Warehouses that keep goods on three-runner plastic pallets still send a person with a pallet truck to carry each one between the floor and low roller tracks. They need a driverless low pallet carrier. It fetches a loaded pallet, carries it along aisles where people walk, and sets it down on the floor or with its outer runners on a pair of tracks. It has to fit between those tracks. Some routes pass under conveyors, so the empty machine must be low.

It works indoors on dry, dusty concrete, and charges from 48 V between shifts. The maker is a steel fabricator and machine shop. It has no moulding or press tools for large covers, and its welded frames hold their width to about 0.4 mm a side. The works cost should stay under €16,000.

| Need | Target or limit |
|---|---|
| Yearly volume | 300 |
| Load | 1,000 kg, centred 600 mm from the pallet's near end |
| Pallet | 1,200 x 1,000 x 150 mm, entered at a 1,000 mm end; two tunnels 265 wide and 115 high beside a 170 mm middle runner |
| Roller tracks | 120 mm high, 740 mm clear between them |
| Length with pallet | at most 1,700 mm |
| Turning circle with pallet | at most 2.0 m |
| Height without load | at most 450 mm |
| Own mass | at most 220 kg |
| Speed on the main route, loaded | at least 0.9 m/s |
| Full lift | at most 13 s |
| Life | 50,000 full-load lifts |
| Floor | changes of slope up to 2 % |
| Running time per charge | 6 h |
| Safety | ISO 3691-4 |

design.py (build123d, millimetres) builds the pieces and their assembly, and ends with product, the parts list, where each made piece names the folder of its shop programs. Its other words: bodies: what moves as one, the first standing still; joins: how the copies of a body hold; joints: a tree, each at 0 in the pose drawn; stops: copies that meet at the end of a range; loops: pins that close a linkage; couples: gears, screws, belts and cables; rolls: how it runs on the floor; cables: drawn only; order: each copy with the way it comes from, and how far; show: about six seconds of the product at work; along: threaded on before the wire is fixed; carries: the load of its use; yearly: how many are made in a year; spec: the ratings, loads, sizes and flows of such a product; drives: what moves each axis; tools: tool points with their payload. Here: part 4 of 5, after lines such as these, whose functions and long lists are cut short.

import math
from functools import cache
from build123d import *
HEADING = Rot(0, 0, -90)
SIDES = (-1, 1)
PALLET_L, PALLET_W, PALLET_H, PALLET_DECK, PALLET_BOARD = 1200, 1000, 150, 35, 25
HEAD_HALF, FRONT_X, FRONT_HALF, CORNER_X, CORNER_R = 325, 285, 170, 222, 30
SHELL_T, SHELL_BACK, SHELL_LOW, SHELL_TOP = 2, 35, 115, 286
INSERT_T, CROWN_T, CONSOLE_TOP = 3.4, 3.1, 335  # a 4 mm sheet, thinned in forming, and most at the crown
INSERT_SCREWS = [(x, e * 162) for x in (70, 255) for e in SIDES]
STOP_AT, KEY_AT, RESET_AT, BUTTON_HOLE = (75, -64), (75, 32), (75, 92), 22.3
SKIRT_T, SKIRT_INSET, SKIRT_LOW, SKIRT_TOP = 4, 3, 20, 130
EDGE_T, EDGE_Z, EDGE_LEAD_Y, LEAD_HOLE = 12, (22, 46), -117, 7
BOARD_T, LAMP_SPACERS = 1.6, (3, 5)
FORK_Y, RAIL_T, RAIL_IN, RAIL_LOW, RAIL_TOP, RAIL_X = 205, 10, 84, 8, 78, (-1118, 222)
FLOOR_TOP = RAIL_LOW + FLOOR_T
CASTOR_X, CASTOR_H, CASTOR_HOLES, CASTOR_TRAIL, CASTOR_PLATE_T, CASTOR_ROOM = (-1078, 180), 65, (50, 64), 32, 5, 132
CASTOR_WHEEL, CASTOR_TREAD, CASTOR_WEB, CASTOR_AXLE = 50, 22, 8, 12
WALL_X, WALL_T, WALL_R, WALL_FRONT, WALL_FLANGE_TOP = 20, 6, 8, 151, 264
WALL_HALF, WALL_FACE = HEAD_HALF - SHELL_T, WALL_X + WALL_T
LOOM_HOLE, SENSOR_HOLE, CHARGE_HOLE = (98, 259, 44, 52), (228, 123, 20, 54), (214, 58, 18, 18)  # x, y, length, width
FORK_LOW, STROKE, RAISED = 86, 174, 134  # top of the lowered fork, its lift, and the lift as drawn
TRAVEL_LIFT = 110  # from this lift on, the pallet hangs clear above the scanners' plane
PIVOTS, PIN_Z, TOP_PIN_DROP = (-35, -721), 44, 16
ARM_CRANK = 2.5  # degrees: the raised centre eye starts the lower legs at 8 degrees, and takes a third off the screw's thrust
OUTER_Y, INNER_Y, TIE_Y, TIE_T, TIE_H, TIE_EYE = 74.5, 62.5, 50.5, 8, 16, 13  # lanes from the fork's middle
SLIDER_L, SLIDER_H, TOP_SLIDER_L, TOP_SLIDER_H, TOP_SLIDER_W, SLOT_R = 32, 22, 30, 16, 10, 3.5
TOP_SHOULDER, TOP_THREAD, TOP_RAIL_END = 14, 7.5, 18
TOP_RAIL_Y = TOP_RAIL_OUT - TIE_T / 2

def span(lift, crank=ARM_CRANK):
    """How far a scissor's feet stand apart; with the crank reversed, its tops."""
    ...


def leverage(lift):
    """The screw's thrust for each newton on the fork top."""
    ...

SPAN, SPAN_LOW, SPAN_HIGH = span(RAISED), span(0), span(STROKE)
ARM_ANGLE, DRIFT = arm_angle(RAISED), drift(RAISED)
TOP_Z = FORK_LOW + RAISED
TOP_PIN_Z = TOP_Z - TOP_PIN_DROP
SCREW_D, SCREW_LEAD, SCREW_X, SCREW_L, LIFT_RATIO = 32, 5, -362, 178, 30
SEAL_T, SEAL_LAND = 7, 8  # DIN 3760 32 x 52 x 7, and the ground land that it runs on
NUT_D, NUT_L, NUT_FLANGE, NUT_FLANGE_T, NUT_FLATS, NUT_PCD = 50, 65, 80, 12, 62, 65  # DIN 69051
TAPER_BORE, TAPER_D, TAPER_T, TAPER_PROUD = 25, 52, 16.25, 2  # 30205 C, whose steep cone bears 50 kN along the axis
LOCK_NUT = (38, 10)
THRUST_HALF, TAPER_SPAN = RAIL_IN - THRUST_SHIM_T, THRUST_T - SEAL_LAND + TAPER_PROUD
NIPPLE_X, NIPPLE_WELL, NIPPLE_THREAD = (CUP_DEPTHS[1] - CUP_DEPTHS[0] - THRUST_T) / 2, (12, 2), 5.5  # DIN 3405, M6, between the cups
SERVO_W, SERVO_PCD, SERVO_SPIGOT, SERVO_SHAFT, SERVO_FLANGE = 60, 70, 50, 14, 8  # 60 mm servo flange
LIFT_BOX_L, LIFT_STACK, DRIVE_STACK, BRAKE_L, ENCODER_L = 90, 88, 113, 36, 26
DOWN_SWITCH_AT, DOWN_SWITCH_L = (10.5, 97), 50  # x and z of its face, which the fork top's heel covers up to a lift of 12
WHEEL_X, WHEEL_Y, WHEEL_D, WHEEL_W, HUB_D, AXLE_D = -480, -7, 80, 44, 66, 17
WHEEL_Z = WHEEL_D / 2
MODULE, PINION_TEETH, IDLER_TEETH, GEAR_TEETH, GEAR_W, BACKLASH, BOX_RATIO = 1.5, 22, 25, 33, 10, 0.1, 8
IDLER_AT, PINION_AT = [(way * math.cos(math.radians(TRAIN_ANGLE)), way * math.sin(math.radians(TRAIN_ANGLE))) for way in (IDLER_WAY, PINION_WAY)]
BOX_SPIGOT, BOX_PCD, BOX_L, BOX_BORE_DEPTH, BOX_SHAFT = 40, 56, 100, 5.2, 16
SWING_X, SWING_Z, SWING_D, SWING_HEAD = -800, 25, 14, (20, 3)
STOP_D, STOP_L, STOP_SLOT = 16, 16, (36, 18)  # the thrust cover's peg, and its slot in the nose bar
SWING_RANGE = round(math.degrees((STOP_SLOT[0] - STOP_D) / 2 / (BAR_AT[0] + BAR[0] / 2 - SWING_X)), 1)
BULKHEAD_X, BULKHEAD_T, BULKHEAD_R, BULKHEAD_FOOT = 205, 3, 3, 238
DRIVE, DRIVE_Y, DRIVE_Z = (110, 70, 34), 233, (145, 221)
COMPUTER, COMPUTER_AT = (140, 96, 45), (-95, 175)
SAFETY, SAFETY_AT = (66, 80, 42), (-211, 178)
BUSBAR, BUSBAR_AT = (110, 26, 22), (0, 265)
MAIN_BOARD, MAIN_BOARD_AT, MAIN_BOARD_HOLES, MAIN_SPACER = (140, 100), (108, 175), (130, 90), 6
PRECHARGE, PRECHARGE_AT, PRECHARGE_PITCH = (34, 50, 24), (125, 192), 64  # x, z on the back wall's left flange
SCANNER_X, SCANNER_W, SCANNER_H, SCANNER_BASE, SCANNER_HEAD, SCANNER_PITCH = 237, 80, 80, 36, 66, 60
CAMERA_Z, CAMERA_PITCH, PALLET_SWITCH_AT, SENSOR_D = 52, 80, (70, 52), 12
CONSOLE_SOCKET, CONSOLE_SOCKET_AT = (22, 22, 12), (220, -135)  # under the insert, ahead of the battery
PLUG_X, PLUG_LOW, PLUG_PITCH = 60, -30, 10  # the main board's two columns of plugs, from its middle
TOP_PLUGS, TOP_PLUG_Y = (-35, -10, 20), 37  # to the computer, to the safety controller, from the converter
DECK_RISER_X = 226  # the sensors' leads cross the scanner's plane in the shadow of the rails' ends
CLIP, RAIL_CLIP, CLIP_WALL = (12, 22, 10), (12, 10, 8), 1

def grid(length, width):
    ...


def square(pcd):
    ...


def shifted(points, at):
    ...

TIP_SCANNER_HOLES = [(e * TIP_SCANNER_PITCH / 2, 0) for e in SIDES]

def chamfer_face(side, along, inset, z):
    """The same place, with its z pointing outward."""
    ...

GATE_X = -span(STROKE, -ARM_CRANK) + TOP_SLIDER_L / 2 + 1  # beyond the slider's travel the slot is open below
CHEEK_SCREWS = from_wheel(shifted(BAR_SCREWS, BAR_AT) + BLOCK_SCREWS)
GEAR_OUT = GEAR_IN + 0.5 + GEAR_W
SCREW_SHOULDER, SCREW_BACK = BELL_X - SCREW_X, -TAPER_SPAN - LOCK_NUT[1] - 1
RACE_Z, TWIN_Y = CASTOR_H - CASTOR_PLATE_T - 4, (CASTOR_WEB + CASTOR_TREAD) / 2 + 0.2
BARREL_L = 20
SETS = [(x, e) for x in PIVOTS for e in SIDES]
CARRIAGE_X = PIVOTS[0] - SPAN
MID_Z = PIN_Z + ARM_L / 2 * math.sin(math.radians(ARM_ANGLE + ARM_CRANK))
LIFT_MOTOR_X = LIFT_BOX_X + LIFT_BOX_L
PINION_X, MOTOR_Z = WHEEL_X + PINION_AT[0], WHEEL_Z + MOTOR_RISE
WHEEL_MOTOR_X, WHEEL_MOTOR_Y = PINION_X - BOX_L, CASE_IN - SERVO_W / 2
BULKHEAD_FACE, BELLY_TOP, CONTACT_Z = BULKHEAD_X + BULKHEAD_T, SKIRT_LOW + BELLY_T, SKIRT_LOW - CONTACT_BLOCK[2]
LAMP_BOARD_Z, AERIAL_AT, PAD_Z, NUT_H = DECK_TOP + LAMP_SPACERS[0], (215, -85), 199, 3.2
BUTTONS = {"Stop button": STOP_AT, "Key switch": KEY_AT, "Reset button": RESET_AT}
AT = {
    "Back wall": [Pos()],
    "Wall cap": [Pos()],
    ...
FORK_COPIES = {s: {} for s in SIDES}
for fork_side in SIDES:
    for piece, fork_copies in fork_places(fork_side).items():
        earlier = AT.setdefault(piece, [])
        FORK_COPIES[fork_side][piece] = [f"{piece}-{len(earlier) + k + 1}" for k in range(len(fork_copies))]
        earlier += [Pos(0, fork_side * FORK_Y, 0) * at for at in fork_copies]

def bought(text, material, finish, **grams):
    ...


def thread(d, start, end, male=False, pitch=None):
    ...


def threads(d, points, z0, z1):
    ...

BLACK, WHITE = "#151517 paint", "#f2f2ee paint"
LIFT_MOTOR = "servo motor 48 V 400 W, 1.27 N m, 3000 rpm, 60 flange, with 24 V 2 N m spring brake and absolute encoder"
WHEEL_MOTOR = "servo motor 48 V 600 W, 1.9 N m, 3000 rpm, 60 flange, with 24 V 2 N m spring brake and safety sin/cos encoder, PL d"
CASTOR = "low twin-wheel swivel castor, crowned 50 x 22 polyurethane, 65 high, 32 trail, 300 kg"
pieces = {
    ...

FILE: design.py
    **bought("shim ring 16 x 22 x 1, steel, DIN 988", "spring steel", "bright steel", Foot_shim=1.4),
    **bought("shim ring 15 x 21 x 1, steel, DIN 988", "spring steel", "bright steel", Centre_shim=1.3),
    **bought("hardened pull dowel 16 m6 x 26, steel, ISO 8735", "bearing steel 100Cr6", "ground steel", Thrust_dowel=38),
    **bought("shaft circlip DIN 471 16 x 1, groove 15.2 x 1.1", "spring steel", "blackened spring steel", Foot_circlip=0.8),
    **bought("wrapped composite bush 16 x 18 x 10", "mild steel strip with sintered bronze and PTFE lining", "tin-plated steel", Foot_bush=4),
    **bought("spherical plain bearing GE 15 C, 15 x 26 x 12, PTFE-lined, 18 kN dynamic, 45 kN static", "bearing steel 100Cr6", "ground steel",
             Centre_bearing_outer_ring=12, Centre_bearing_inner_ring=15),
    **bought("rotary shaft seal 32 x 52 x 7, DIN 3760 A", "rubber NBR", "black rubber", Thrust_seal=16),
    **bought("flush grease nipple M6, DIN 3405 A", "steel", "zinc steel", Grease_nipple=2),
    **bought("flanged composite bush 12 x 14 x 9, flange 20", "mild steel strip with sintered bronze and PTFE lining", "tin-plated steel", Top_bush=4),
    **bought("wrapped composite bush 14 x 16 x 5", "mild steel strip with sintered bronze and PTFE lining", "tin-plated steel", Swing_bush=1.8),
    **bought("parallel key DIN6885 A 5 x 5 x 16, steel C45", "steel C45", "bright steel", Lift_key=3),
    **bought("parallel key DIN6885 A 5 x 5 x 25, steel C45", "steel C45", "bright steel", Wheel_key=4.7),
    **bought("parallel key DIN6885 B 5 x 5 x 10, steel C45", "steel C45", "bright steel", Gear_key=2),
    **bought("parallel key DIN6885 B 5 x 5 x 14, steel C45", "steel C45", "bright steel", Pinion_key=2.7),
    **bought("steep-angle taper roller bearing 30205 C, 25 x 52 x 16.25, greased", "bearing steel 100Cr6", "ground steel", Taper_bearing_cup=50, Taper_bearing_cone=100),
    **bought("needle roller bearing with drawn cup, bore 12, outside 16, width 10, 4.8 kN", "bearing steel 100Cr6", "bright steel", Needle_bearing_cup=2.5, Needle_bearing_needles=2.1),
    **bought("ball screw and six-circuit nut 32 x 5, thread 170 long, with wipers, 26.7 kN dynamic, 90 kN static", "bearing steel", "bright steel", Ball_screw=1290, Ball_nut=800),
    **bought("Oldham coupling 45 x 44, keyed bores 16, steel hubs and bronze disc, 50 N m", "steel", "blackened steel", Coupling=460),
    **bought("planetary gearbox 30:1, two stages, 60 flange, 45 N m", "steel", "#2b2d31 paint", Lift_gearbox=800, Lift_gearbox_output=330, Lift_gearbox_input=220),
    **bought("right-angle planetary gearbox 8:1, 60 flange, 16 shaft, 45 N m", "steel", "#2b2d31 paint", Wheel_gearbox=1250, Wheel_gearbox_output=180, Wheel_gearbox_input=320),
    **bought(LIFT_MOTOR, "aluminium", "#1c1c1e paint", Lift_motor=950, Lift_motor_rotor=380, Lift_motor_brake=420, Lift_motor_encoder=110),
    **bought(WHEEL_MOTOR, "aluminium", "#1c1c1e paint", Wheel_motor=1300, Wheel_motor_rotor=520, Wheel_motor_brake=420, Wheel_motor_encoder=110),
    **bought(CASTOR, "steel", "zinc steel", Castor_top=260, Castor_yoke=400),
    **bought(CASTOR, "polyurethane on steel", "#e8a21a plastic", Castor_wheels=185),
    **bought("LiFePO4 battery pack 48 V 30 Ah with sunk handles, BMS protection and isolator, thermistors, fused auxiliary output and CAN", "steel", "#27384f paint", Battery=14000),
    **bought("servo drive 48 V, 20 A rated, 45 A peak, CANopen Safety with STO, SS1, safe speed and direction, 24 V brake output", "aluminium", "#3a3d42 paint", Servo_drive=380),
    **bought("fanless computer 24 V 25 W with Wi-Fi, CAN and IMU", "aluminium", "aluminium", Computer=900),
    **bought("safety controller 24 V 4 W, 12 two-channel inputs, safety bus, PL d", "PC", "#e6c313 plastic", Safety_controller=260),
    **bought("two-pole busbar block 100 A with cover and four 25 A fuses", "PA6", "grey plastic", Busbar=180),
    **bought("DC-DC converter 48 V to 24 V, 10 A, with enable input", "aluminium", "aluminium", Converter=300),
    **bought("fuse holder with 60 A 58 V fuse", "PA6", "black plastic", Fuse_holder=60),
    **bought("DC contactor 48 V 100 A with mirror contact, coil 24 V 2 W", "PA6", "black plastic", Contactor=190),
    **bought("precharge unit 48 V: relay with 24 V coil, and 22 ohm 25 W resistor", "aluminium", "aluminium", Precharge_unit=70),
    **bought("safety laser scanner 80 x 80 x 80, PL d, 24 V 5 W, 270 degrees, scan plane 44 above its base", "PC", "#202226 plastic", Scanner=600),
    **bought("obstacle lidar 24 V 3 W, not safety-rated, 270 degrees, Ethernet, scan plane 46 above its base", "PC", "#202226 plastic", Tip_scanner=170),
    **bought("3D pallet camera, USB, 5 V 2 W", "aluminium", "#3a3d42 paint", Camera=90),
    **bought("photoelectric sensor M12, 24 V, with nut", "brass", "nickel", Pallet_switch=22),
    **bought("thin nut M12 x 1", "brass", "nickel", Pallet_switch_nut=4, Down_switch_nut=4),
    **bought("inductive safety switch M12 x 50, 24 V, 4 mm range, two outputs, PL d", "brass", "nickel", Down_switch=25),
    **bought("push button 12 mm, 24 V 2 A, 1 NO", "stainless steel", "stainless steel", Brake_release_button=9),
    **bought("panel nut M12 x 1", "brass", "nickel", Brake_release_nut=1.4),
    **bought("circular panel socket 16 mm, 6 poles, keyed", "zinc", "nickel", Pendant_socket=16),
    **bought("panel nut M16 x 1", "brass", "nickel", Pendant_socket_nut=3),
    **bought("flat inductive safety switch 24 V, 4 mm range, two outputs, PL d", "PBT", "#e07a1a plastic", Lift_switch=12),
    **bought("blue LED marker lamp 24 V 2 W", "PC", "#2f7bff plastic", Side_lamp=16),
    **bought("self-adhesive safety edge 24 x 12, EPDM, 8.2 kOhm, trips at 2 and gives 8", "rubber EPDM", "black rubber", Safety_edge=190),
    **bought("self-adhesive foam safety bumper 34 x 30, cut to the nose, 8.2 kOhm, trips at 3 and gives 22", "foam", "black rubber", Nose_bumper=60),
    **bought("keyed latching connector, 12 poles, 60 V 5 A, with self-adhesive base", "PA6", "white plastic", Console_socket=6, Console_plug=6),
    **bought("self-adhesive Wi-Fi patch aerial", "ABS", "black plastic", Aerial=8),
    **bought("rubber hole liner 44 x 52", "rubber EPDM", "black rubber", Loom_hole_liner=4),
    **bought("rubber hole liner 20 x 54", "rubber EPDM", "black rubber", Sensor_hole_liner=2),
    **bought("rubber hole liner 18 x 18", "rubber EPDM", "black rubber", Charge_hole_liner=0.9),
    **bought("rubber hole liner 46 x 18", "rubber EPDM", "black rubber", Cheek_liner=1.5),
    **bought("self-adhesive anti-slip tape 38 x 0.5, 1120 long", "rubber", "black rubber", Grip_tape=25),
    **bought("rubber cable bush 7 x 4.2 x 4", "rubber EPDM", "black rubber", Lamp_lead_bush=0.1, Edge_lead_bush=0.1),
    **bought("rubber cable bush 7 x 4.2 x 8", "rubber EPDM", "black rubber", Bumper_lead_bush=0.2),
    **bought("bare ring terminal 2.5 mm2, M4", "copper, tinned", "tin", Ring_terminal=1.2),
    **bought("self-adhesive cable clip 22 x 10, nylon", "PA6", "black plastic", Cable_clip=0.7),
    **bought("self-adhesive cable clip 10 x 8, nylon", "PA6", "black plastic", Rail_clip=0.4),
    **bought("round spacer M3 x 3, bore 3.2, outside 6, nylon", "PA6", "white plastic", Lamp_board_spacer=0.1),
    **bought("round spacer M3 x 5, bore 3.2, outside 6, nylon", "PA6", "white plastic", Lens_spacer=0.1),
    **bought("round spacer M3 x 6, bore 3.2, outside 6, nylon", "PA6", "white plastic", Main_board_spacer=0.1),
    **bought("three-runner plastic pallet 1200 x 1000 x 150", "HDPE", "#0a5ea8 plastic", Pallet=12000),
    **bought("folding crate 600 x 400 x 340 with lid", "PP", "#0866bd plastic", Crate=3000, Crate_lid=800),
}
for name, text, finish in (("Stop button", "emergency stop switch for a 22 mm hole, mushroom 40, two NC contacts 24 V 3 A", "red plastic"),
                           ("Key switch", "key switch for a 22 mm hole, off and on, two NO contacts 48 V 1 A", "chrome"),
                           ("Reset button", "flush push button for a 22 mm hole, two NO contacts 24 V 3 A", "dark grey plastic")):
    pieces |= bought(text, "PA6", "chrome", **{f"{name} body": 14})
    pieces |= bought(text, "PA6", "black plastic", **{f"{name} nut": 4, f"{name} contacts": 28})
    pieces |= bought(text, "PA6", finish, **{f"{name} head": 14})
    pieces[f"{name} body"]["threads"] = [thread(22, (0, 0, -13), (0, 0, -0.5), True, 1.5)]
    pieces[f"{name} nut"]["threads"] = [thread(22, (0, 0, 0), (0, 0, 6), pitch=1.5)]
for name, nut, d, length, high in (("Pallet switch", "Pallet switch nut", SENSOR_D, BARREL_L, 4),
                                   ("Brake release button", "Brake release nut", SENSOR_D, 14, 3), ("Pendant socket", "Pendant socket nut", 16, 12, 3)):
    pieces[name]["threads"] = [thread(d, (0, 0, -length), (0, 0, 0), True, 1)]
    pieces[nut]["threads"] = [thread(d, (0, 0, 0), (0, 0, high), pitch=1)]
pieces["Down switch"]["threads"] = [thread(SENSOR_D, (0, 0, 0), (0, 0, DOWN_SWITCH_L), True, 1)]
pieces["Down switch nut"]["threads"] = pieces["Pallet switch nut"]["threads"]
pieces["Grease nipple"]["threads"] = [thread(6, (0, 0, 0.5 - NIPPLE_THREAD), (0, 0, 0), True)]
pieces["Ball screw"]["threads"] = [thread(SCREW_D, (0, 0, SEAL_LAND), (0, 0, SCREW_L), True, SCREW_LEAD), thread(TAPER_BORE, (0, 0, SCREW_BACK), (0, 0, 1 - TAPER_SPAN), True, 1.5)]
pieces["Lock nut"]["threads"] = [thread(TAPER_BORE, (0, 0, 0), (0, 0, LOCK_NUT[1]), pitch=1.5)]
pieces["Top pin"]["threads"] = [thread(8, (0, 0, -TOP_THREAD), (0, 0, 0), True)]
pieces["Ball nut screw"]["threads"] = [thread(6, (0, 0, -11), (0, 0, 0), True)]
pieces["Tip scanner"]["threads"] = threads(5, TIP_SCANNER_HOLES, 0, 8)
pieces["Ball nut"]["threads"] = [thread(SCREW_D, (0, 0, -NUT_FLANGE_T), (0, 0, NUT_L - NUT_FLANGE_T), pitch=SCREW_LEAD)]
pieces["Lift gearbox"]["threads"] = threads(5, square(SERVO_PCD), 0, -14) + threads(5, square(SERVO_PCD), -LIFT_BOX_L, 12 - LIFT_BOX_L)
pieces["Wheel gearbox"]["threads"] = threads(5, square(BOX_PCD), 0, -10) + [thread(5, (-BOX_L, y, z), (12 - BOX_L, y, z)) for y, z in shifted(square(SERVO_PCD), (0, -SERVO_W / 2))]
pieces["Scanner"]["threads"] = threads(4, grid(SCANNER_PITCH, SCANNER_PITCH), 0, 9)
pieces["Camera"]["threads"] = threads(4, [(e * CAMERA_PITCH / 2, 0) for e in SIDES], 0, 8)
pieces["Shell screw"]["finish"] = WHITE
for name in ("Skirt screw", "Insert screw", "Camera screw"):
    pieces[name]["finish"] = "blackened steel"
for name in ("Pallet", "Crate", "Crate lid"):
    pieces[name]["prop"] = True


def every(*names):
    return [f"{name}-{k + 1}" for name in names for k in range(len(AT[name]))]


def world(v):
    """A point or way of the robot's layout, as the robot stands."""
    return [round(value, 4) + 0 for value in (HEADING * Pos(*v)).position]


def put(copies, way, travel):
    return {"put": [copies] if isinstance(copies, str) else list(copies), "from": world(way), "travel": travel}


def lead(copies, *moves):
    """Copies whose way in has several moves, given from their place outward."""
    return {"put": [copies] if isinstance(copies, str) else list(copies), "path": [world(move) for move in moves]}


def group(name, first, *steps):
    return {"group": name, "steps": [{"put": [first] if isinstance(first, str) else first}, *steps]}


def outward(copy):
    """Where a copy's own z points."""
    name, _, number = copy.rpartition("-")
    return [round(v, 4) for v in Plane(AT[name][int(number) - 1]).z_dir]


def put_along_z(copies, travel, sign=1):
    """Screws, pins and rings come in along their own axes; those that point the same way share a step."""
    ways = {}
    for copy in copies:
        ways.setdefault(tuple(sign * v + 0 for v in outward(copy)), []).append(copy)
    return [put(same, way, travel) for way, same in ways.items()]


ABOVE, BELOW, AHEAD, BEHIND, LEFT, RIGHT = (0, 0, 1), (0, 0, -1), (1, 0, 0), (-1, 0, 0), (0, 1, 0), (0, -1, 0)
bodies, joins, joints, stops, loops, couples, drives, wheels = {"frame": []}, [], [], [], [], [], [], []
welding, fitting = [], []


def joint(name, kind, on, copies, at, axis, **more):
    """A body and the joint that carries it share a name."""
    bodies[name] = list(copies)
    joints.append({"name": name, "type": kind, "on": on, "moves": name, "at": world(at), "axis": world(axis), **more})


def pinned(first, second, at):
    loops.append({"between": [first, second], "at": world(at), "axis": world(LEFT)})


WHEEL_RATIO = BOX_RATIO * GEAR_TEETH / PINION_TEETH
TRAVEL = [SPAN - SPAN_LOW, SPAN - SPAN_HIGH]
# Overload limit: each lift's drive cuts its current to this thrust at each place of the carriage, which its absolute encoder gives.
# The curve is trimmed for friction with the rated test load. A fork that reaches it stops both lifts, and may then only be lowered.
FORK_LOAD, OVERLOAD = 5000, 1.15
THRUST_LIMITS = [[round(SPAN - span(lift), 1), round(OVERLOAD * FORK_LOAD * leverage(lift), -2)] for lift in (0, 15, 29, 45, 65, 90, TRAVEL_LIFT, RAISED, STROKE)]
HANDS = {-1: "right", 1: "left"}

for s, hand in HANDS.items():
    c, y = FORK_COPIES[s], s * FORK_Y
    one = {name: copies[0] for name, copies in c.items()}
    out, inward = (0, s, 0), (0, -s, 0)
    case, gear_cheek, bearing_cheek = [one[f"{hand.capitalize()} {name}"] for name in ("gear case", "gear cheek", "bearing cheek")]

    def all_of(*names):
        return [copy for name in names for copy in c[name]]

    # frame: MAG fillet and butt welds, in a jig whose gauge blocks hold the rails apart
    for rail, lug in zip(c["Side rail"], c["Swing lug"]):
        joins += [[rail, other, "weld"] for other in (*all_of("Fork floor", "Fork nose", "Nose plate", "Castor plate"), lug, "Back wall-1", "Deck-1")] + [[lug, one["Fork floor"], "weld"]]
    joins += [[one["Fork nose"], one["Nose plate"], "weld"], [c["Side rail"][s < 0], "Belly plate-1", "weld"]]
    welding += [group(f"{hand} fork base", one["Fork floor"], *[put(rail, (0, e, 0), 30) for rail, e in zip(c["Side rail"], SIDES)],
                      put(all_of("Castor plate", "Swing lug"), ABOVE, 70), put(one["Nose plate"], BEHIND, 20), put(one["Fork nose"], BEHIND, 120))]

    # castors, sensors and lamp: the tip's castor is on the bogie
    swing = f"{hand} swing arm"
    castors = [[put([c["Castor top"][k], c["Castor yoke"][k], *c["Castor wheels"][2 * k:2 * k + 2]], BELOW, 80), put(c["Castor screw"][4 * k:4 * k + 4], BELOW, 20)] for k in (0, 1)]
    fitting += [*castors[1], put(one["Tip scanner"], ABOVE, 60), put(c["Tip scanner screw"], BELOW, 15),
                put(one["Lamp lead bush"], inward, 8), put(one["Side lamp"], out, 20), put(c["Side lamp screw"], out, 20), put(c["Lift switch"], ABOVE, 80),
                put(c["Lift switch screw"], ABOVE, 20), lead(c["Cable clip"], (0, 0, 15), (-60, 0, 0), (0, 0, 80)), *put_along_z(c["Rail clip"], 10),
                put(one["Bumper lead bush"], BEHIND, 12), put(one["Nose bumper"], BEHIND, 40)]
    joins += [[clip, one["Fork floor"], "glue"] for clip in c["Cable clip"]] + [[clip, rail, "glue"] for clip, rail in zip(c["Rail clip"], 2 * c["Side rail"])]
    joins += [[one["Lamp lead bush"], c["Side rail"][s > 0], "press"], [one["Bumper lead bush"], one["Fork nose"], "press"], [one["Nose bumper"], one["Fork nose"], "glue"]]

    # lift: the ball nut draws the carriage toward the head, and the scissors raise the fork top
    lift, top, screw, rotor = f"{hand} lift", f"{hand} fork top", f"{hand} lift screw", f"{hand} lift rotor"
    joint(lift, "slide", "frame", all_of("Crosshead", "Ball nut", "Ball nut screw", "Trunnion", "Cross shaft", "Tie bar", "Trunnion spacer", "Lower slider", "Slider screw"),
          (CARRIAGE_X, y, PIN_Z), AHEAD, range=TRAVEL)
    joint(screw, "hinge", "frame", all_of("Ball screw", "Taper bearing cone", "Lock nut", "Coupling", "Lift key", "Lift gearbox output"), (SCREW_X, y, PIN_Z), AHEAD)
    joint(rotor, "hinge", "frame", all_of("Lift motor rotor", "Lift gearbox input"), (LIFT_MOTOR_X, y, PIN_Z), AHEAD)
    stops += [{"joint": lift, "at": end, "between": [one["Lower slider"], one["Side rail"]]} for end in TRAVEL]
    couples += [{"follows": screw, "drive": lift, "ratio": -360 / SCREW_LEAD, "between": [one["Ball screw"], one["Ball nut"]], "unit": True},
                {"follows": rotor, "drive": screw, "ratio": LIFT_RATIO, "between": [one["Lift gearbox input"], one["Lift gearbox output"]], "unit": True}]
    # 1.27 N m x 30 x 0.94 through a 5 mm lead at 0.9. The rated load asks 21 kN where the forks meet the pallet, and 36 kN at the very bottom.
    # The overload limit falls from 42 kN at the bottom to 23.5 at the pallet and 5.4 at the top; while it lowers, the drive pushes with 6 kN at most.
    drives.append({"joint": lift, "by": [one["Lift motor"], one["Lift motor rotor"]], "rated": 40000, "peak": 48000, "speed": 3000 / 60 / LIFT_RATIO * SCREW_LEAD, "brake": True,
                   "limits": THRUST_LIMITS})
    scissors = []
    for k, (x, e) in enumerate(SETS):
        place = f"{hand} {'front' if k < 2 else 'rear'} {'outboard' if e == s else 'inboard'}"
        outer, inner, slider = f"{place} outer arm", f"{place} inner arm", f"{place} slider"
        arms, top_pin, slider_pin = (c["Outer arm"][k], c["Inner arm"][k]), x + DRIFT, x - SPAN - DRIFT
        front, rail = k < 2, all_of("Top rail", "Rear top rail")[k]
        bushes = [[c["Foot bush"][k]], [c["Foot bush"][k + 4], *c["Top bush"][k:k + 1]]]
        float_pins = [] if front else [c["Float pin"][k - 2]]
        pin, shim, race, ball = [c[f"Centre {name}"][k] for name in ("pin", "shim", "bearing outer ring", "bearing inner ring")]
        clamp, top_at = [c["End washer"][k], c["End screw"][k]], (top_pin, y + e * INNER_Y, TOP_PIN_Z)
        joint(outer, "hinge", "frame", [arms[0], *bushes[0], pin, shim, ball, *clamp, c["Slider pin"][k], c["Slider spacer"][k]], (x, y + e * OUTER_Y, PIN_Z), LEFT)
        joint(inner, "hinge", lift, [arms[1], *bushes[1], race, *float_pins], (x - SPAN, y + e * INNER_Y, PIN_Z), LEFT)
        if k == 0:
            joint(top, "hinge", inner, all_of("Fork top", "Grip tape", "Top rail", "Rear top rail", "Top pin"), top_at, LEFT)
        elif front:
            pinned(inner, top, top_at)
        else:
            joint(f"{place} float", "slide", top, [c["Float slider"][k - 2]], (top_pin, y + e * TOP_RAIL_Y, TOP_PIN_Z), AHEAD)
            pinned(inner, f"{place} float", (top_pin, y + e * TOP_RAIL_Y, TOP_PIN_Z))
        joint(slider, "slide", top, [c["Upper slider"][k]], (slider_pin, y + e * TOP_RAIL_Y, TOP_PIN_Z), AHEAD)
        pinned(outer, inner, (x - SPAN / 2, y + e * INNER_Y, MID_Z))
        pinned(outer, slider, (slider_pin, y + e * TOP_RAIL_Y, TOP_PIN_Z))
        joins += [[bush, arm, "press"] for arm, its in zip(arms, bushes) for bush in its] + [[copy, arms[1], "press"] for copy in (race, *float_pins)]
        joins += [[rail, one["Fork top"], "weld"],  # stitch welds, none beside the slots
                  [pin, arms[0], "press"], [c["Slider pin"][k], arms[0], "press"]]
        joins += [[c["Foot circlip"][k], c["Foot pin"][k], "snap"]]  # set in its groove with pliers
        # each scissor is pressed and screwed together on the bench
        away, toward = (0, e, 0), (0, -e, 0)
        fitting += [group(inner, arms[1], *put_along_z(bushes[1], 15), put([race, ball], toward, 15), *put_along_z(float_pins, 25, -1)),
                    group(slider, c["Slider pin"][k], put(c["Upper slider"][k], away, 40), put(c["Slider spacer"][k], away, 30)),
                    group(f"{place} scissor", arms[0], *put_along_z(bushes[0], 15), put(pin, away, 30), put(f"@{slider}", toward, 15),
                          put(shim, toward, 20), put(f"@{inner}", toward, 20), *[put(copy, toward, 20) for copy in clamp])]
        scissors.append(put(f"@{place} scissor", away, 30))
    cups, cones, lift_keys = c["Taper bearing cup"], c["Taper bearing cone"], c["Lift key"]
    for bar, pin in zip(c["Tie bar"], c["Trunnion"]):
        joins += [[pin, one["Crosshead"], "press"], [pin, bar, "press"], [one["Cross shaft"], bar, "press"]]
    joins += [[cones[0], one["Ball screw"], "press"], *[[copy, one["Thrust wall"], "press"] for copy in cups + all_of("Thrust dowel", "Thrust seal")]]
    fitting += [
        group(f"{hand} lift motor", all_of("Lift gearbox", "Lift gearbox output", "Lift gearbox input"),
              put(all_of("Lift motor", "Lift motor rotor", "Lift motor brake", "Lift motor encoder"), AHEAD, 35), put(c["Motor screw"][:4], AHEAD, 20),
              put(lift_keys[1], outward(lift_keys[1]), 10), put(one["Bell housing"], BEHIND, 35), put(c["Bell screw"], BEHIND, 60), put(one["Coupling"], BEHIND, 50)),
        group(f"{hand} thrust wall", one["Thrust wall"], *put_along_z(cups, 30), put(one["Grease nipple"], ABOVE, 10)),
        group(f"{hand} ties", one["Cross shaft"], put(c["Tie bar"][0], RIGHT, 40), put(c["Tie bar"][1], LEFT, 40)),
        group(f"{hand} lift", all_of("Ball screw", "Ball nut"), put(one["Crosshead"], AHEAD, 150), put(c["Ball nut screw"], BEHIND, 30),
              put(one["Thrust seal"], BEHIND, 65), put(cones[0], BEHIND, 65), put(lift_keys[0], outward(lift_keys[0]), 10), put(f"@{hand} lift motor", AHEAD, 45),
              put(f"@{hand} ties", BELOW, 60), *put_along_z(c["Trunnion"], 30), lead(f"@{hand} thrust wall", (-65, 0, 0), (0, 0, 60)),
              put(cones[1], BEHIND, 35), put(one["Lock nut"], BEHIND, 15), put(one["Thrust cover"], BEHIND, 20), put(c["Cover screw"], BEHIND, 20),
              *put_along_z(c["Trunnion spacer"], 35), *scissors),
        lead(f"@{hand} lift", (-90, 0, 0), (0, 0, 220)), put(c["Thrust shim"], ABOVE, 50), *put_along_z(c["Thrust dowel"], 30, -1), *put_along_z(c["Thrust screw"], 30),
        put(c["Bell foot screw"], BELOW, 15), *put_along_z(c["Lower slider"], 30), *put_along_z(c["Slider screw"], 25),
        *put_along_z(c["Foot pin"], 32, -1), *put_along_z(c["Foot screw"], 15),
        *[lead(c[name][k::2], (0, -5 * e, 0), (0, 0, 60), (0, 60 * e, 0)) for name in ("Foot shim", "Foot circlip") for k, e in enumerate(SIDES)],
    ]

    # bogie: motor, gearbox, three spur gears and the wheel ahead of the pins, the tip's castor behind. With the fork top off it lifts out.
    # The pins lie 200 behind the rated load's centre: the head stays down until that centre is 280 further back, or 170 in a ramped stop with a stack 2 m high.
    # Its levers of 320 and 278 put at most 2.1 kN on the tyre and 2.5 kN on the castor with the rated load; the tyres then bear 35 % of the weight.
    # It rocks 1.5 degrees each way, which keeps all wheels down at the foot and on the crest of a 3 % ramp.
    # To change the wheel: take off the bearing cheek's five screws, the cheek and the axle's end screw; bearing and wheel slide off, and the gear case stays shut.
    wheel, idler, pinion, rotor = f"{hand} wheel", f"{hand} idler", f"{hand} pinion", f"{hand} wheel rotor"
    case_bearing, housing_bearing = [all_of(f"{name} bearing outer ring", f"{name} bearing inner ring") for name in ("Case", "Housing")]
    cheeks, clamp = [bearing_cheek, gear_cheek][::s], [c["End washer"][-1], c["End screw"][-1]]
    joint(swing, "hinge", "frame", [case, *cheeks, *c["Motor screw"][4:], case_bearing[0], housing_bearing[0], c["Castor top"][0], *c["Castor screw"][:4], *all_of(
        "Case screw", "Bearing housing", "Housing screw", "Cheek screw", "Idler pin", "Idler shim", "Needle bearing needles", "Wheel gearbox", "Gearbox screw",
        "Wheel motor", "Wheel motor brake", "Wheel motor encoder", "Nose bar", "Swing block", "Tip plate", "Block pin", "Swing bush", "Cheek liner")],
        (SWING_X, y, SWING_Z), LEFT, range=[-SWING_RANGE, SWING_RANGE])
    for k, (x, place, on) in enumerate(zip(CASTOR_X, ("tip", "head"), (swing, "frame"))):
        swivel = f"{hand} {place} castor"
        joint(swivel, "hinge", on, [c["Castor yoke"][k]], (x, y, RACE_Z), ABOVE)
        for twin, e in zip(c["Castor wheels"][2 * k:], SIDES):
            joint(f"{swivel} {HANDS[e]} wheel", "hinge", swivel, [twin], (x - CASTOR_TRAIL, y + e * TWIN_Y, CASTOR_WHEEL / 2), LEFT)
            wheels.append([f"{swivel} {HANDS[e]} wheel", twin])
    joint(wheel, "hinge", swing, [case_bearing[1], housing_bearing[1], *clamp, *all_of("Axle", "Wheel hub", "Tyre", "Wheel key", "Wheel gear", "Gear key")],
          (WHEEL_X, y + s * WHEEL_Y, WHEEL_Z), LEFT)
    joint(idler, "hinge", swing, all_of("Idler", "Needle bearing cup"), (WHEEL_X + IDLER_AT[0], y + s * (GEAR_OUT - GEAR_W / 2), WHEEL_Z + IDLER_AT[1]), LEFT)
    joint(pinion, "hinge", swing, all_of("Pinion", "Pinion key", "Wheel gearbox output"), (PINION_X, y, MOTOR_Z), LEFT)
    joint(rotor, "hinge", swing, all_of("Wheel motor rotor", "Wheel gearbox input"), (WHEEL_MOTOR_X, y + s * WHEEL_MOTOR_Y, MOTOR_Z), AHEAD)
    wheels.append([wheel, one["Tyre"]])
    stops += [{"joint": swing, "at": e * SWING_RANGE, "between": [one["Nose bar"], one["Thrust cover"]]} for e in SIDES]
    couples += [{"follows": idler, "drive": wheel, "ratio": -GEAR_TEETH / IDLER_TEETH, "between": [one["Idler"], one["Wheel gear"]]},
                {"follows": pinion, "drive": idler, "ratio": -IDLER_TEETH / PINION_TEETH, "between": [one["Pinion"], one["Idler"]]},
                {"follows": rotor, "drive": pinion, "ratio": s * BOX_RATIO, "between": [one["Wheel gearbox input"], one["Wheel gearbox output"]], "unit": True}]
    # 1.9 N m x 12 x 0.92 at 3000 rpm
    drives.append({"joint": wheel, "by": [one["Wheel motor"], one["Wheel motor rotor"]], "rated": 21, "peak": 55, "speed": 3000 * 6 / WHEEL_RATIO, "brake": True})
    joins += [[case_bearing[0], case, "press"], [case_bearing[1], one["Axle"], "press"],
              [one["Tyre"], one["Wheel hub"], "overmould"], [one["Wheel gear"], one["Axle"], "press"],
              [one["Pinion"], one["Wheel gearbox output"], "press"],  # shrunk on warm: the fit carries 70 N m, and the key backs it up
              [one["Needle bearing cup"], one["Idler"], "press"], [one["Idler pin"], case, "press"], [one["Cheek liner"], gear_cheek, "press"],
              [one["Tip plate"], one["Swing block"], "weld"], *[[clip, pin, "snap"] for clip, pin in zip(c["Swing clip"], c["Swing pin"])]]
    for k, plate in enumerate(cheeks):
        joins += [[c["Swing bush"][k], plate, "press"], *[[pin, one["Swing block"], "press"] for pin in c["Block pin"][2 * k:2 * k + 2]]]
        fitting += [group(f"{hand} fork's {HANDS[SIDES[k]]} cheek", plate, *put_along_z([c["Swing bush"][k]], 10), *[put(one["Cheek liner"], inward, 10)] * (plate == gear_cheek))]
    count = len(CHEEK_SCREWS)
    fitting += [
        group(f"{hand} gear case", all_of("Wheel gearbox", "Wheel gearbox output", "Wheel gearbox input"),
              put(all_of("Wheel motor", "Wheel motor rotor", "Wheel motor brake", "Wheel motor encoder"), BEHIND, 35), put(c["Motor screw"][4:], BEHIND, 20),
              put(one["Pinion key"], outward(one["Pinion key"]), 10), put(case, out, 25), put(c["Gearbox screw"], out, 25), put(one["Pinion"], out, 20),
              put(case_bearing, inward, 25), put(one["Idler pin"], out, 30)),
        group(f"{hand} wheel", one["Wheel hub"], {"put": c["Tyre"], "in_place": "poured"}),
        group(f"{hand} idler", one["Idler"], put(all_of("Needle bearing cup", "Needle bearing needles"), out, 15)),
        group(f"{hand} bogie's tail", one["Swing block"], put(one["Tip plate"], ABOVE, 20), *put_along_z(c["Block pin"], 25)),
        group(f"{hand} wheel module", one["Axle"], put(one["Wheel key"], outward(one["Wheel key"]), 10), put(f"@{hand} gear case", out, 40),
              put(one["Gear key"], out, 15), put(one["Wheel gear"], out, 15), put(c["Idler shim"][0], out, 20),
              put(f"@{hand} idler", out, 20), put(c["Idler shim"][1], out, 10), put(f"@{hand} fork's {hand} cheek", out, 10), put(c["Case screw"], out, 20),
              put(f"@{hand} wheel", inward, 60), put(housing_bearing, inward, 15), *[put(copy, inward, 20) for copy in clamp], put(one["Bearing housing"], inward, 20),
              put(one["Nose bar"], inward, 20), put(f"@{hand} bogie's tail", inward, 20), put(c["Cheek screw"][count:], out, 20), put(f"@{hand} fork's {HANDS[-s]} cheek", inward, 10),
              put(c["Housing screw"] + c["Cheek screw"][:count], inward, 20)),
        *[lead(c["Guide post"][k::2], (0, -45 * e, 0), (0, 0, 220)) for k, e in enumerate(SIDES)], *put_along_z(c["Guide screw"], 25),
        lead(f"@{hand} wheel module", (1 - STOP_L, 0, 0), (0, 0, 250)),
        *put_along_z(c["Swing pin"], 60, -1), put(c["Swing clip"], ABOVE, 55), *castors[0],
    ]

    # the fork top is welded and coated. It is lowered over the sliders at its gates, slid home onto the floating ones, and screwed on through its flanges
    joins += [[tape, one["Fork top"], "glue"] for tape in c["Grip tape"]]
    to_gate = GATE_X + TOP_SLIDER_L / 2 + 1 + span(RAISED, -ARM_CRANK)
    fitting += [group(top, one["Fork top"], put(all_of("Top rail", "Rear top rail"), BELOW, 40), put(c["Grip tape"], ABOVE, 10)),
                *put_along_z(c["Float slider"], 15, -1), lead(f"@{top}", (-to_gate, 0, 0), (0, 0, 60)),
                *[lead(c["Top pin"][k::2], (0, e * (TOP_SHOULDER + TOP_THREAD), 0), (0, 0, -45), (0, 40 * e, 0)) for k, e in enumerate(SIDES)]]

LINERS = every("Loom hole liner", "Sensor hole liner", "Charge hole liner")
joins += [["Deck-1", "Back wall-1", "weld"], ["Belly plate-1", "Back wall-1", "weld"], ["Wall cap-1", "Back wall-1", "weld"],
          *[[lug, "Deck-1" if k < 2 else "Belly plate-1", "weld"] for k, lug in enumerate(every("Skirt lug"))],
          *[[shoulder, "Shell wall-1", "weld"] for shoulder in every("Left shoulder", "Right shoulder")],  # TIG corner welds, ground smooth
          *[[nut, "Left shoulder-1" if at[1] > 0 else "Right shoulder-1", "press"] for nut, at in zip(every("Clinch nut"), INSERT_SCREWS)],
          *[[nut, "Bulkhead-1", "press"] for nut in every("Bulkhead nut")], ["Edge lead bush-1", "Bumper band-1", "press"], ["Skirt-1", "Bumper band-1", "weld"],
          ["Safety edge-1", "Bumper band-1", "glue"], *[[unit, "Top insert-1", "glue"] for unit in every("Aerial", "Console socket")], *[[liner, "Deck-1", "press"] for liner in LINERS],
          *[[pad, holder, "glue"] for pad, holder in zip(every("Battery pad"), every("Battery strap", "Back wall", "Bulkhead"))]]
joint("load", "slide", "right fork top", every("Pallet", "Crate", "Crate lid"), (-PALLET_L / 2, 0, TOP_Z), ABOVE, range=[0, 200], loose=True)
joins += [[crate, "Pallet-1", "rests"] for crate in every("Crate")] + [[lid, crate, "rests"] for lid, crate in zip(every("Crate lid"), every("Crate"))]

order = [
    *welding, {"put": ["@right fork base", "@left fork base"]}, put("Belly plate-1", AHEAD, 260), put("Back wall-1", ABOVE, 80), put("Deck-1", AHEAD, 140),
    put("Wall cap-1", ABOVE, 20), put(every("Skirt lug")[:2], BELOW, 80), put(every("Skirt lug")[2:], AHEAD, 20), *fitting,
    put(LINERS, ABOVE, 15), put(every("Pallet switch"), BEHIND, 35), put(every("Pallet switch nut"), AHEAD, 25),
    put("Camera-1", AHEAD, 260), put(every("Camera screw"), BEHIND, 15),
    put(every("Down switch"), AHEAD, 20), put(every("Down switch nut")[:2], BEHIND, 12), put(every("Down switch nut")[2:], AHEAD, 40),
    group("contacts", "Contact block-1", put(every("Charging contact"), BELOW, 10), put(every("Contact bush"), ABOVE, 15), put(every("Contact screw"), BELOW, 25),
          put(every("Ring terminal"), ABOVE, 10), put(every("Contact nut"), ABOVE, 10)),
    put("@contacts", BELOW, 25), put(every("Contact block screw"), BELOW, 15),
    *put_along_z(every("Pendant socket", "Brake release button"), 20), *put_along_z(every("Pendant socket nut", "Brake release nut"), 15),
    put(every("Servo drive"), AHEAD, 60), put(every("Drive screw"), AHEAD, 15), put("Battery pad-2", AHEAD, 20), put("Precharge unit-1", RIGHT, 30), put(every("Precharge screw"), RIGHT, 15),
    put(every("Converter", "Fuse holder", "Contactor"), ABOVE, 80), put(every("Deck unit screw"), ABOVE, 15),
    group("bulkhead", "Bulkhead-1", *put_along_z(every("Bulkhead nut"), 5), put(["Battery pad-3", "Safety controller-1"], BEHIND, 20), put(every("Rear unit screw")[:2], BEHIND, 15)),
    lead("@bulkhead", (10, 0, 0), (0, 0, 220)), put(every("Bulkhead screw"), ABOVE, 15), lead("Scanner-1", (0, 0, 2), (80, 0, 0)), put(every("Scanner screw"), BELOW, 15),
    put(every("Computer", "Busbar", "Main board spacer"), AHEAD, 60), put("Main board-1", AHEAD, 20), put(every("Computer screw", "Busbar screw", "Main board screw"), AHEAD, 15),
    put("Battery-1", ABOVE, 220), group("strap", "Battery strap-1", put("Battery pad-1", BELOW, 170)), put("@strap", ABOVE, 170), put(every("Strap screw"), ABOVE, 15),
    put(every("Lamp board spacer"), ABOVE, 20), put(every("Lamp board"), AHEAD, 100), put(every("Lens spacer"), ABOVE, 20),
    group("skirt", "Bumper band-1", put("Skirt-1", ABOVE, 20), put("Edge lead bush-1", AHEAD, 8), put("Safety edge-1", AHEAD, 140)),
    put("@skirt", AHEAD, 140), *put_along_z(every("Skirt screw"), 15),
    *[put(lens, Plane(chamfer_face(s, 0, 0, 0)).z_dir, 60) for lens, s in zip(every("Corner lens"), SIDES)], put(every("Lens screw"), ABOVE, 30),
    group("shell", "Shell wall-1", put(every("Left shoulder", "Right shoulder"), ABOVE, 20), put(every("Clinch nut"), BELOW, 10)),
    put("@shell", ABOVE, 180), *put_along_z(every("Shell screw"), 15),
    group("console", "Top insert-1", *[put(every(f"{name} body", f"{name} head"), ABOVE, 20) for name in BUTTONS],
          put(every(*[f"{name} nut" for name in BUTTONS]), BELOW, 15), put(every(*[f"{name} contacts" for name in BUTTONS]), BELOW, 15),
          put(every("Aerial", "Console socket", "Console plug"), BELOW, 10)),
    put("@console", ABOVE, 20), put(every("Insert screw"), ABOVE, 15),
    put("Pallet-1", ABOVE, 130), put(every("Crate"), ABOVE, 50), put(every("Crate lid"), ABOVE, 30),
]

# Supply rails
#   48 V, 60 A: battery plus > fuse > contactor > busbar, battery minus > busbar, 10 mm2; busbar > a 25 A fuse > each servo drive, 2 x 2.5 mm2.
#   The precharge unit bridges the contactor and fills the drives' capacitors at 2.4 A before it closes. With the key off, the BMS leaves the posts dead.
#   48 V, 6 A: the battery's fused auxiliary output > converter, which the key switch enables.
#   48 V, 20 A: the two charging contacts > the battery's charging sockets, 2.5 mm2, which its BMS connects only at the charger.
#   Charging ends at 95 %, so that the pack can always take the current of braking and lowering.
#   24 V, 10 A: converter > main board > 2 A fuse > computer > tips' lidars; 5 A fuse > safety controller > scanner, switches, drives' logic and brakes; 1.1 A fuse > sensors and lamps; 0.75 mm2.
#   5 V: the computer's USB > camera; each drive > its encoder.
# Drivers and inputs
#   Wheel motor (16 A, 45 A peak) and its brake (0.5 A): the lower drive of its side, by a 4 x 1.5 + 2 x 0.25 mm2 cable; encoder: the same drive.
#   Lift motor (11 A, 14 A peak) and its brake (0.5 A): the upper drive of its side, by a like cable; encoder: the same drive.
#   Stop button (two channels), the head's scanner, safety edge, two nose bumpers, two down switches, two travel switches, reset button, pendant
#   and the contactor's mirror contact: safety controller.
#   The control cable carries the safety bus, both torque-off channels, CAN and 24 V from drive to drive; the drives report safe speed and direction on it.
#   The scanner's field and the stop button bring a ramped stop at 1 m/s2; after the button, torque-off, brakes and contactor follow at standstill, or after 1.2 s.
#   The edge and the bumpers bring no ramp: within 20 ms the motors brake at 1.5 m/s2 and the brakes are dropped; torque-off follows after 0.2 s.
#   Head first, the safety scanner guards 185 degrees, round both corners, and is never muted. Full speed needs both travel switches, so that
#   the pallet hangs above the scanners' plane. Without them, and while the field is shortened to dock, the safe speed is 0.1 m/s:
#   the robot then stops 7 after a touch, within the edge's give and before the shell arrives.
#   Forks first, the safe speed is always 0.2 m/s, and the bumpers guard people: the robot stops 20 after a touch, within their give.
#   The tips' lidars look behind and along both flanks, and stop the robot through the computer; no safety function rests on them.
#   The robot enters or leaves a pallet only with both down switches on: the fork tops are then under 98, and the pallet's tunnel is 115 high.
#   Brake release button: the two wheel drives' brake outputs, through the control cable. It never frees a lift's brake.
#   The pendant's socket takes 24 V from outside for that button, so that a dead robot can be pushed.
#   Pallet switches and upper lift switches: the main board's inputs. Corner and side lamps: its four outputs.
#   Camera, scanner data, lidars, aerial and the battery's CAN: computer. There is no fan.
# The looms cross the head in front of the bulkhead. Over the battery lie only its own leads and the console's, which come away with the console at its plug.
# Each cable is drawn as one strand up to its socket, without its plug or the ties that bind the head's looms
BEND = 3.2  # radius, in diameters
cables = []


def cable(d, finish, *corners, starts_on="frame", moving=1):
    """A cable from corner to corner, bent round each. Its first bends move with the body that it starts on."""
    points = [Vector(corner) for corner in corners]
    ways = [(b - a).normalized() for a, b in zip(points, points[1:])]
    through = [(points[0], ways[0])]
    for corner, before, after in zip(points[1:], ways, ways[1:]):
        tangent = BEND * d * math.tan(math.radians(before.get_angle(after)) / 2)
        through += [(corner - before * tangent, before), (corner + after * tangent, after)]
    through.append((points[-1], ways[-1]))
    cables.append({"d": d, "finish": finish, "through": [[starts_on if k <= 2 * moving else "frame", world(at), world(way)] for k, (at, way) in enumerate(through)]})


RED, DARK, ORANGE, GREEN, GREY, YELLOW = [f"{colour} rubber" for colour in ("red", "black", "orange", "green", "grey", "yellow")]
DRIVE_FACE, SAFETY_FACE, BUSBAR_FACE = WALL_FACE + DRIVE[2], BULKHEAD_X - SAFETY[2] - 4, BULKHEAD_FACE + BUSBAR[2] + 3
LOWER_ROWS, UPPER_ROWS = [[z + k * 22 for k in (-1, 0, 1)] for z in DRIVE_Z]
SAFETY_LOW, SAFETY_HIGH = [SAFETY_AT[1] + e * 28 for e in SIDES]
BOARD_FACE, COMPUTER_TOP = BULKHEAD_FACE + MAIN_SPACER + BOARD_T, COMPUTER_AT[1] + COMPUTER[1] / 2 + 4
TOP_PLUG_Z, BUTTON_END, RISER_X, LANE_Z = MAIN_BOARD_AT[1] + TOP_PLUG_Y, CONSOLE_TOP - 47, 260, FLOOR_TOP + CLIP_WALL + 0.1
COMPUTER_PLUG, SAFETY_PLUG, SUPPLY_PLUG = [MAIN_BOARD_AT[0] + x for x in TOP_PLUGS]
LOOM_X, LOOM_Z, CROSS_X, CROSS_Y = 222, 245, 268, 165  # where leads pass over the bulkhead's shoulders, and where they cross the head
POST_X, SUPPLY_X, LIDAR_X = 220, 256, 256  # the busbar's posts, and the lanes of the drives' supplies and the lidars' leads
TERMINALS = dict(zip(("board", "console", "contactor", "left down", "left travel", "left bumper", "scanner", "right travel", "right bumper", "edge"), range(-184, -240, -6)))


def to_safety(use):
    """The last corners of a cable that comes over the bulkhead, and down to the safety controller's upper terminals."""
    y = TERMINALS[use]
    return (LOOM_X, y, LOOM_Z), (142, y, LOOM_Z), (142, y, SAFETY_HIGH), (SAFETY_FACE, y, SAFETY_HIGH)


def cross(z):
    """From the head's left to its right."""
    return (CROSS_X, CROSS_Y, z), (CROSS_X, -CROSS_Y, z)


def to_computer(y, z, x=234):
    return (x, y, z), (x, y, COMPUTER_TOP)


def to_board(side, k):
    """The last corners of a cable that reaches a plug in one of the main board's columns; the left column counts down."""
    y, z = MAIN_BOARD_AT[0] + side * PLUG_X, MAIN_BOARD_AT[1] + PLUG_LOW + PLUG_PITCH * (2 - k if side > 0 and k < 3 else k)
    return (RISER_X, y, z), (BOARD_FACE, y, z)


def through_deck(side, y, z, x=RISER_X):
    """From under the deck, through the sensor hole, to the front of the boards."""
    return (DECK_RISER_X, side * y, z), (DECK_RISER_X, side * y, 94), (x, side * y, 120)


def up_to_board(side, k, y, z):
    last = to_board(side, k)
    return *through_deck(side, y, z), (RISER_X, side * y, last[0][2]), *last


def up_to_safety(side, use, y, z, level):
    """On the right it goes round the computer at this level; from the left it crosses the head there."""
    return *through_deck(side, y, z, CROSS_X), (CROSS_X, side * y, level), (CROSS_X, -175, level), (LOOM_X, TERMINALS[use], level), *to_safety(use)


cable(7, RED, (175, 143, 251), (182, 207, 251), (182, 207, 114))
cable(7, RED, (148, 207, 114), (148, 207, 180), (152, 269, 180), (152, 269, 148))
cable(7, RED, (156.5, 247, 144), (185, 247, 144), (185, 247, 244), (POST_X, 226, 244), (POST_X, 130, 244), (POST_X, 85, 265), (POST_X, 55, 265))
cable(7, DARK, (180.5, -129, 251), (POST_X, -88, 262), (POST_X, -55, 262))
cable(6, DARK, (68, -75, 250), (68, -180, 250), (68, -180, 120), (100, -209, 100), (126, -209, 100))
cable(4, GREY, (56, -75, 250), (56, -100, 250), (56, -154, 263), (190, -154, 263), *to_computer(-154, 250))
cable(6, DARK, (178, -259, 118), (178, -259, 250), (236, -259, 250), (278, -CROSS_Y, 252), (278, SUPPLY_PLUG, 252), (278, SUPPLY_PLUG, TOP_PLUG_Z), (BOARD_FACE, SUPPLY_PLUG, TOP_PLUG_Z))
cable(5, GREY, (BOARD_FACE, COMPUTER_PLUG, TOP_PLUG_Z), (242, COMPUTER_PLUG, TOP_PLUG_Z), (242, COMPUTER_PLUG, LOOM_Z), *to_computer(-70, LOOM_Z, 242))
cable(5, GREY, (BOARD_FACE, SAFETY_PLUG, TOP_PLUG_Z), (250, SAFETY_PLUG, TOP_PLUG_Z), (250, SAFETY_PLUG, LOOM_Z), (250, TERMINALS["board"], LOOM_Z), *to_safety("board")[1:])
socket_x, socket_y, socket_z = CONSOLE_SOCKET_AT[0] - CONSOLE_SOCKET[0] / 2, CONSOLE_SOCKET_AT[1], SHELL_TOP - CONSOLE_SOCKET[2] / 2
for thick, colour, button, turn_x, pole in ((5, YELLOW, STOP_AT, 120, -6), (4, GREY, KEY_AT, 135, 0), (4, GREY, RESET_AT, 150, 6)):
    cable(thick, colour, (*button, BUTTON_END), (*button, 271), (turn_x, button[1], 271), (turn_x + 25, socket_y + pole, socket_z), (socket_x, socket_y + pole, socket_z))
plug_z = SHELL_TOP - 2 * CONSOLE_SOCKET[2]
cable(5, YELLOW, (LOOM_X, socket_y, plug_z), (LOOM_X, socket_y, 238), (LOOM_X, -162, 238), *to_safety("console"))
cable(4, GREY, (214, socket_y, plug_z), (214, socket_y, 232), (214, -257, 232), (156, -257, 232), (156, -257, 118))
cable(4, GREY, (139, 258, 140), (139, 258, LOOM_Z), (LOOM_X, 258, LOOM_Z), *cross(LOOM_Z), *to_safety("contactor"))
PRECHARGE_FACE = WALL_HALF - WALL_T - PRECHARGE[2]
cable(3, RED, (134, PRECHARGE_FACE, 174), (134, 280, 174), (134, 280, 143), (148.2, 271.3, 143))
cable(3, RED, (124, PRECHARGE_FACE, 174), (124, 238, 174), (124, 238, 143), (147.7, 245.6, 143))
cable(3, GREY, (138, PRECHARGE_FACE, 205), (138, 265, 205), (138, 265, 140))  # its coil shares the contactor's control cable
SCANNER_PORT_Z = BELLY_TOP + SCANNER_BASE
cable(5, YELLOW, (208, -34, SCANNER_PORT_Z), (208, -34, 112), (216, -75, 114), (216, -160, 114), (LOOM_X, TERMINALS["scanner"], 114), *to_safety("scanner"))
cable(5, GREEN, (208, 34, SCANNER_PORT_Z), (208, 34, 102), (222, 16, 130), (222, 16, LOOM_Z), *to_computer(-55, LOOM_Z))
cable(4, YELLOW, (FRONT_X - SKIRT_INSET, EDGE_LEAD_Y, 34), *up_to_safety(-1, "edge", -EDGE_LEAD_Y, 34, 172))
cable(4, DARK, (WALL_FACE + 24, -30, CAMERA_Z), (120, -30, CAMERA_Z), (170, -54, 60), (CHARGE_HOLE[0], -54, 60), (CHARGE_HOLE[0], -54, 96), (228, -14, 125), (228, -14, 241),
      *to_computer(-42, 241, 228))
cable(3, DARK, (*AERIAL_AT, SHELL_TOP - 3), (*AERIAL_AT, 265), *to_computer(AERIAL_AT[1], 245))
cable(5, GREY, (46, -311, 178), (46, -293, 178), (80, -293, 205), (138, -285, 190), (134, -236, SAFETY_LOW), (SAFETY_FACE, -236, SAFETY_LOW))
cable(4, GREY, (72, -309, 178), (72, -294, 178), (92, -298, LOWER_ROWS[1]), (92, -269, LOWER_ROWS[1]), (DRIVE_FACE, -269, LOWER_ROWS[1]))
cable(5, YELLOW, (SAFETY_FACE, -210, SAFETY_LOW), (DRIVE_FACE, -210, LOWER_ROWS[1]))
link = [(DRIVE_FACE, 197, UPPER_ROWS[2]), (100, 197, UPPER_ROWS[2]), (140, 192, 264), (240, 192, 264), (CROSS_X, CROSS_Y, 264)]
cable(5, YELLOW, *link, *[(x, -y, z) for x, y, z in reversed(link)])
DOWN_END, DOWN_Z = DOWN_SWITCH_AT[0] + DOWN_SWITCH_L, DOWN_SWITCH_AT[1]
cable(3, YELLOW, (DOWN_END, -FORK_Y, DOWN_Z), (74, -FORK_Y, DOWN_Z), (85, -222, SAFETY_LOW), (SAFETY_FACE, -222, SAFETY_LOW))
cable(3, YELLOW, (DOWN_END, FORK_Y, DOWN_Z), (74, FORK_Y, DOWN_Z), (114, 228, 130), (114, 228, 252), (LOOM_X, 240, 252), *cross(252), *to_safety("left down"))
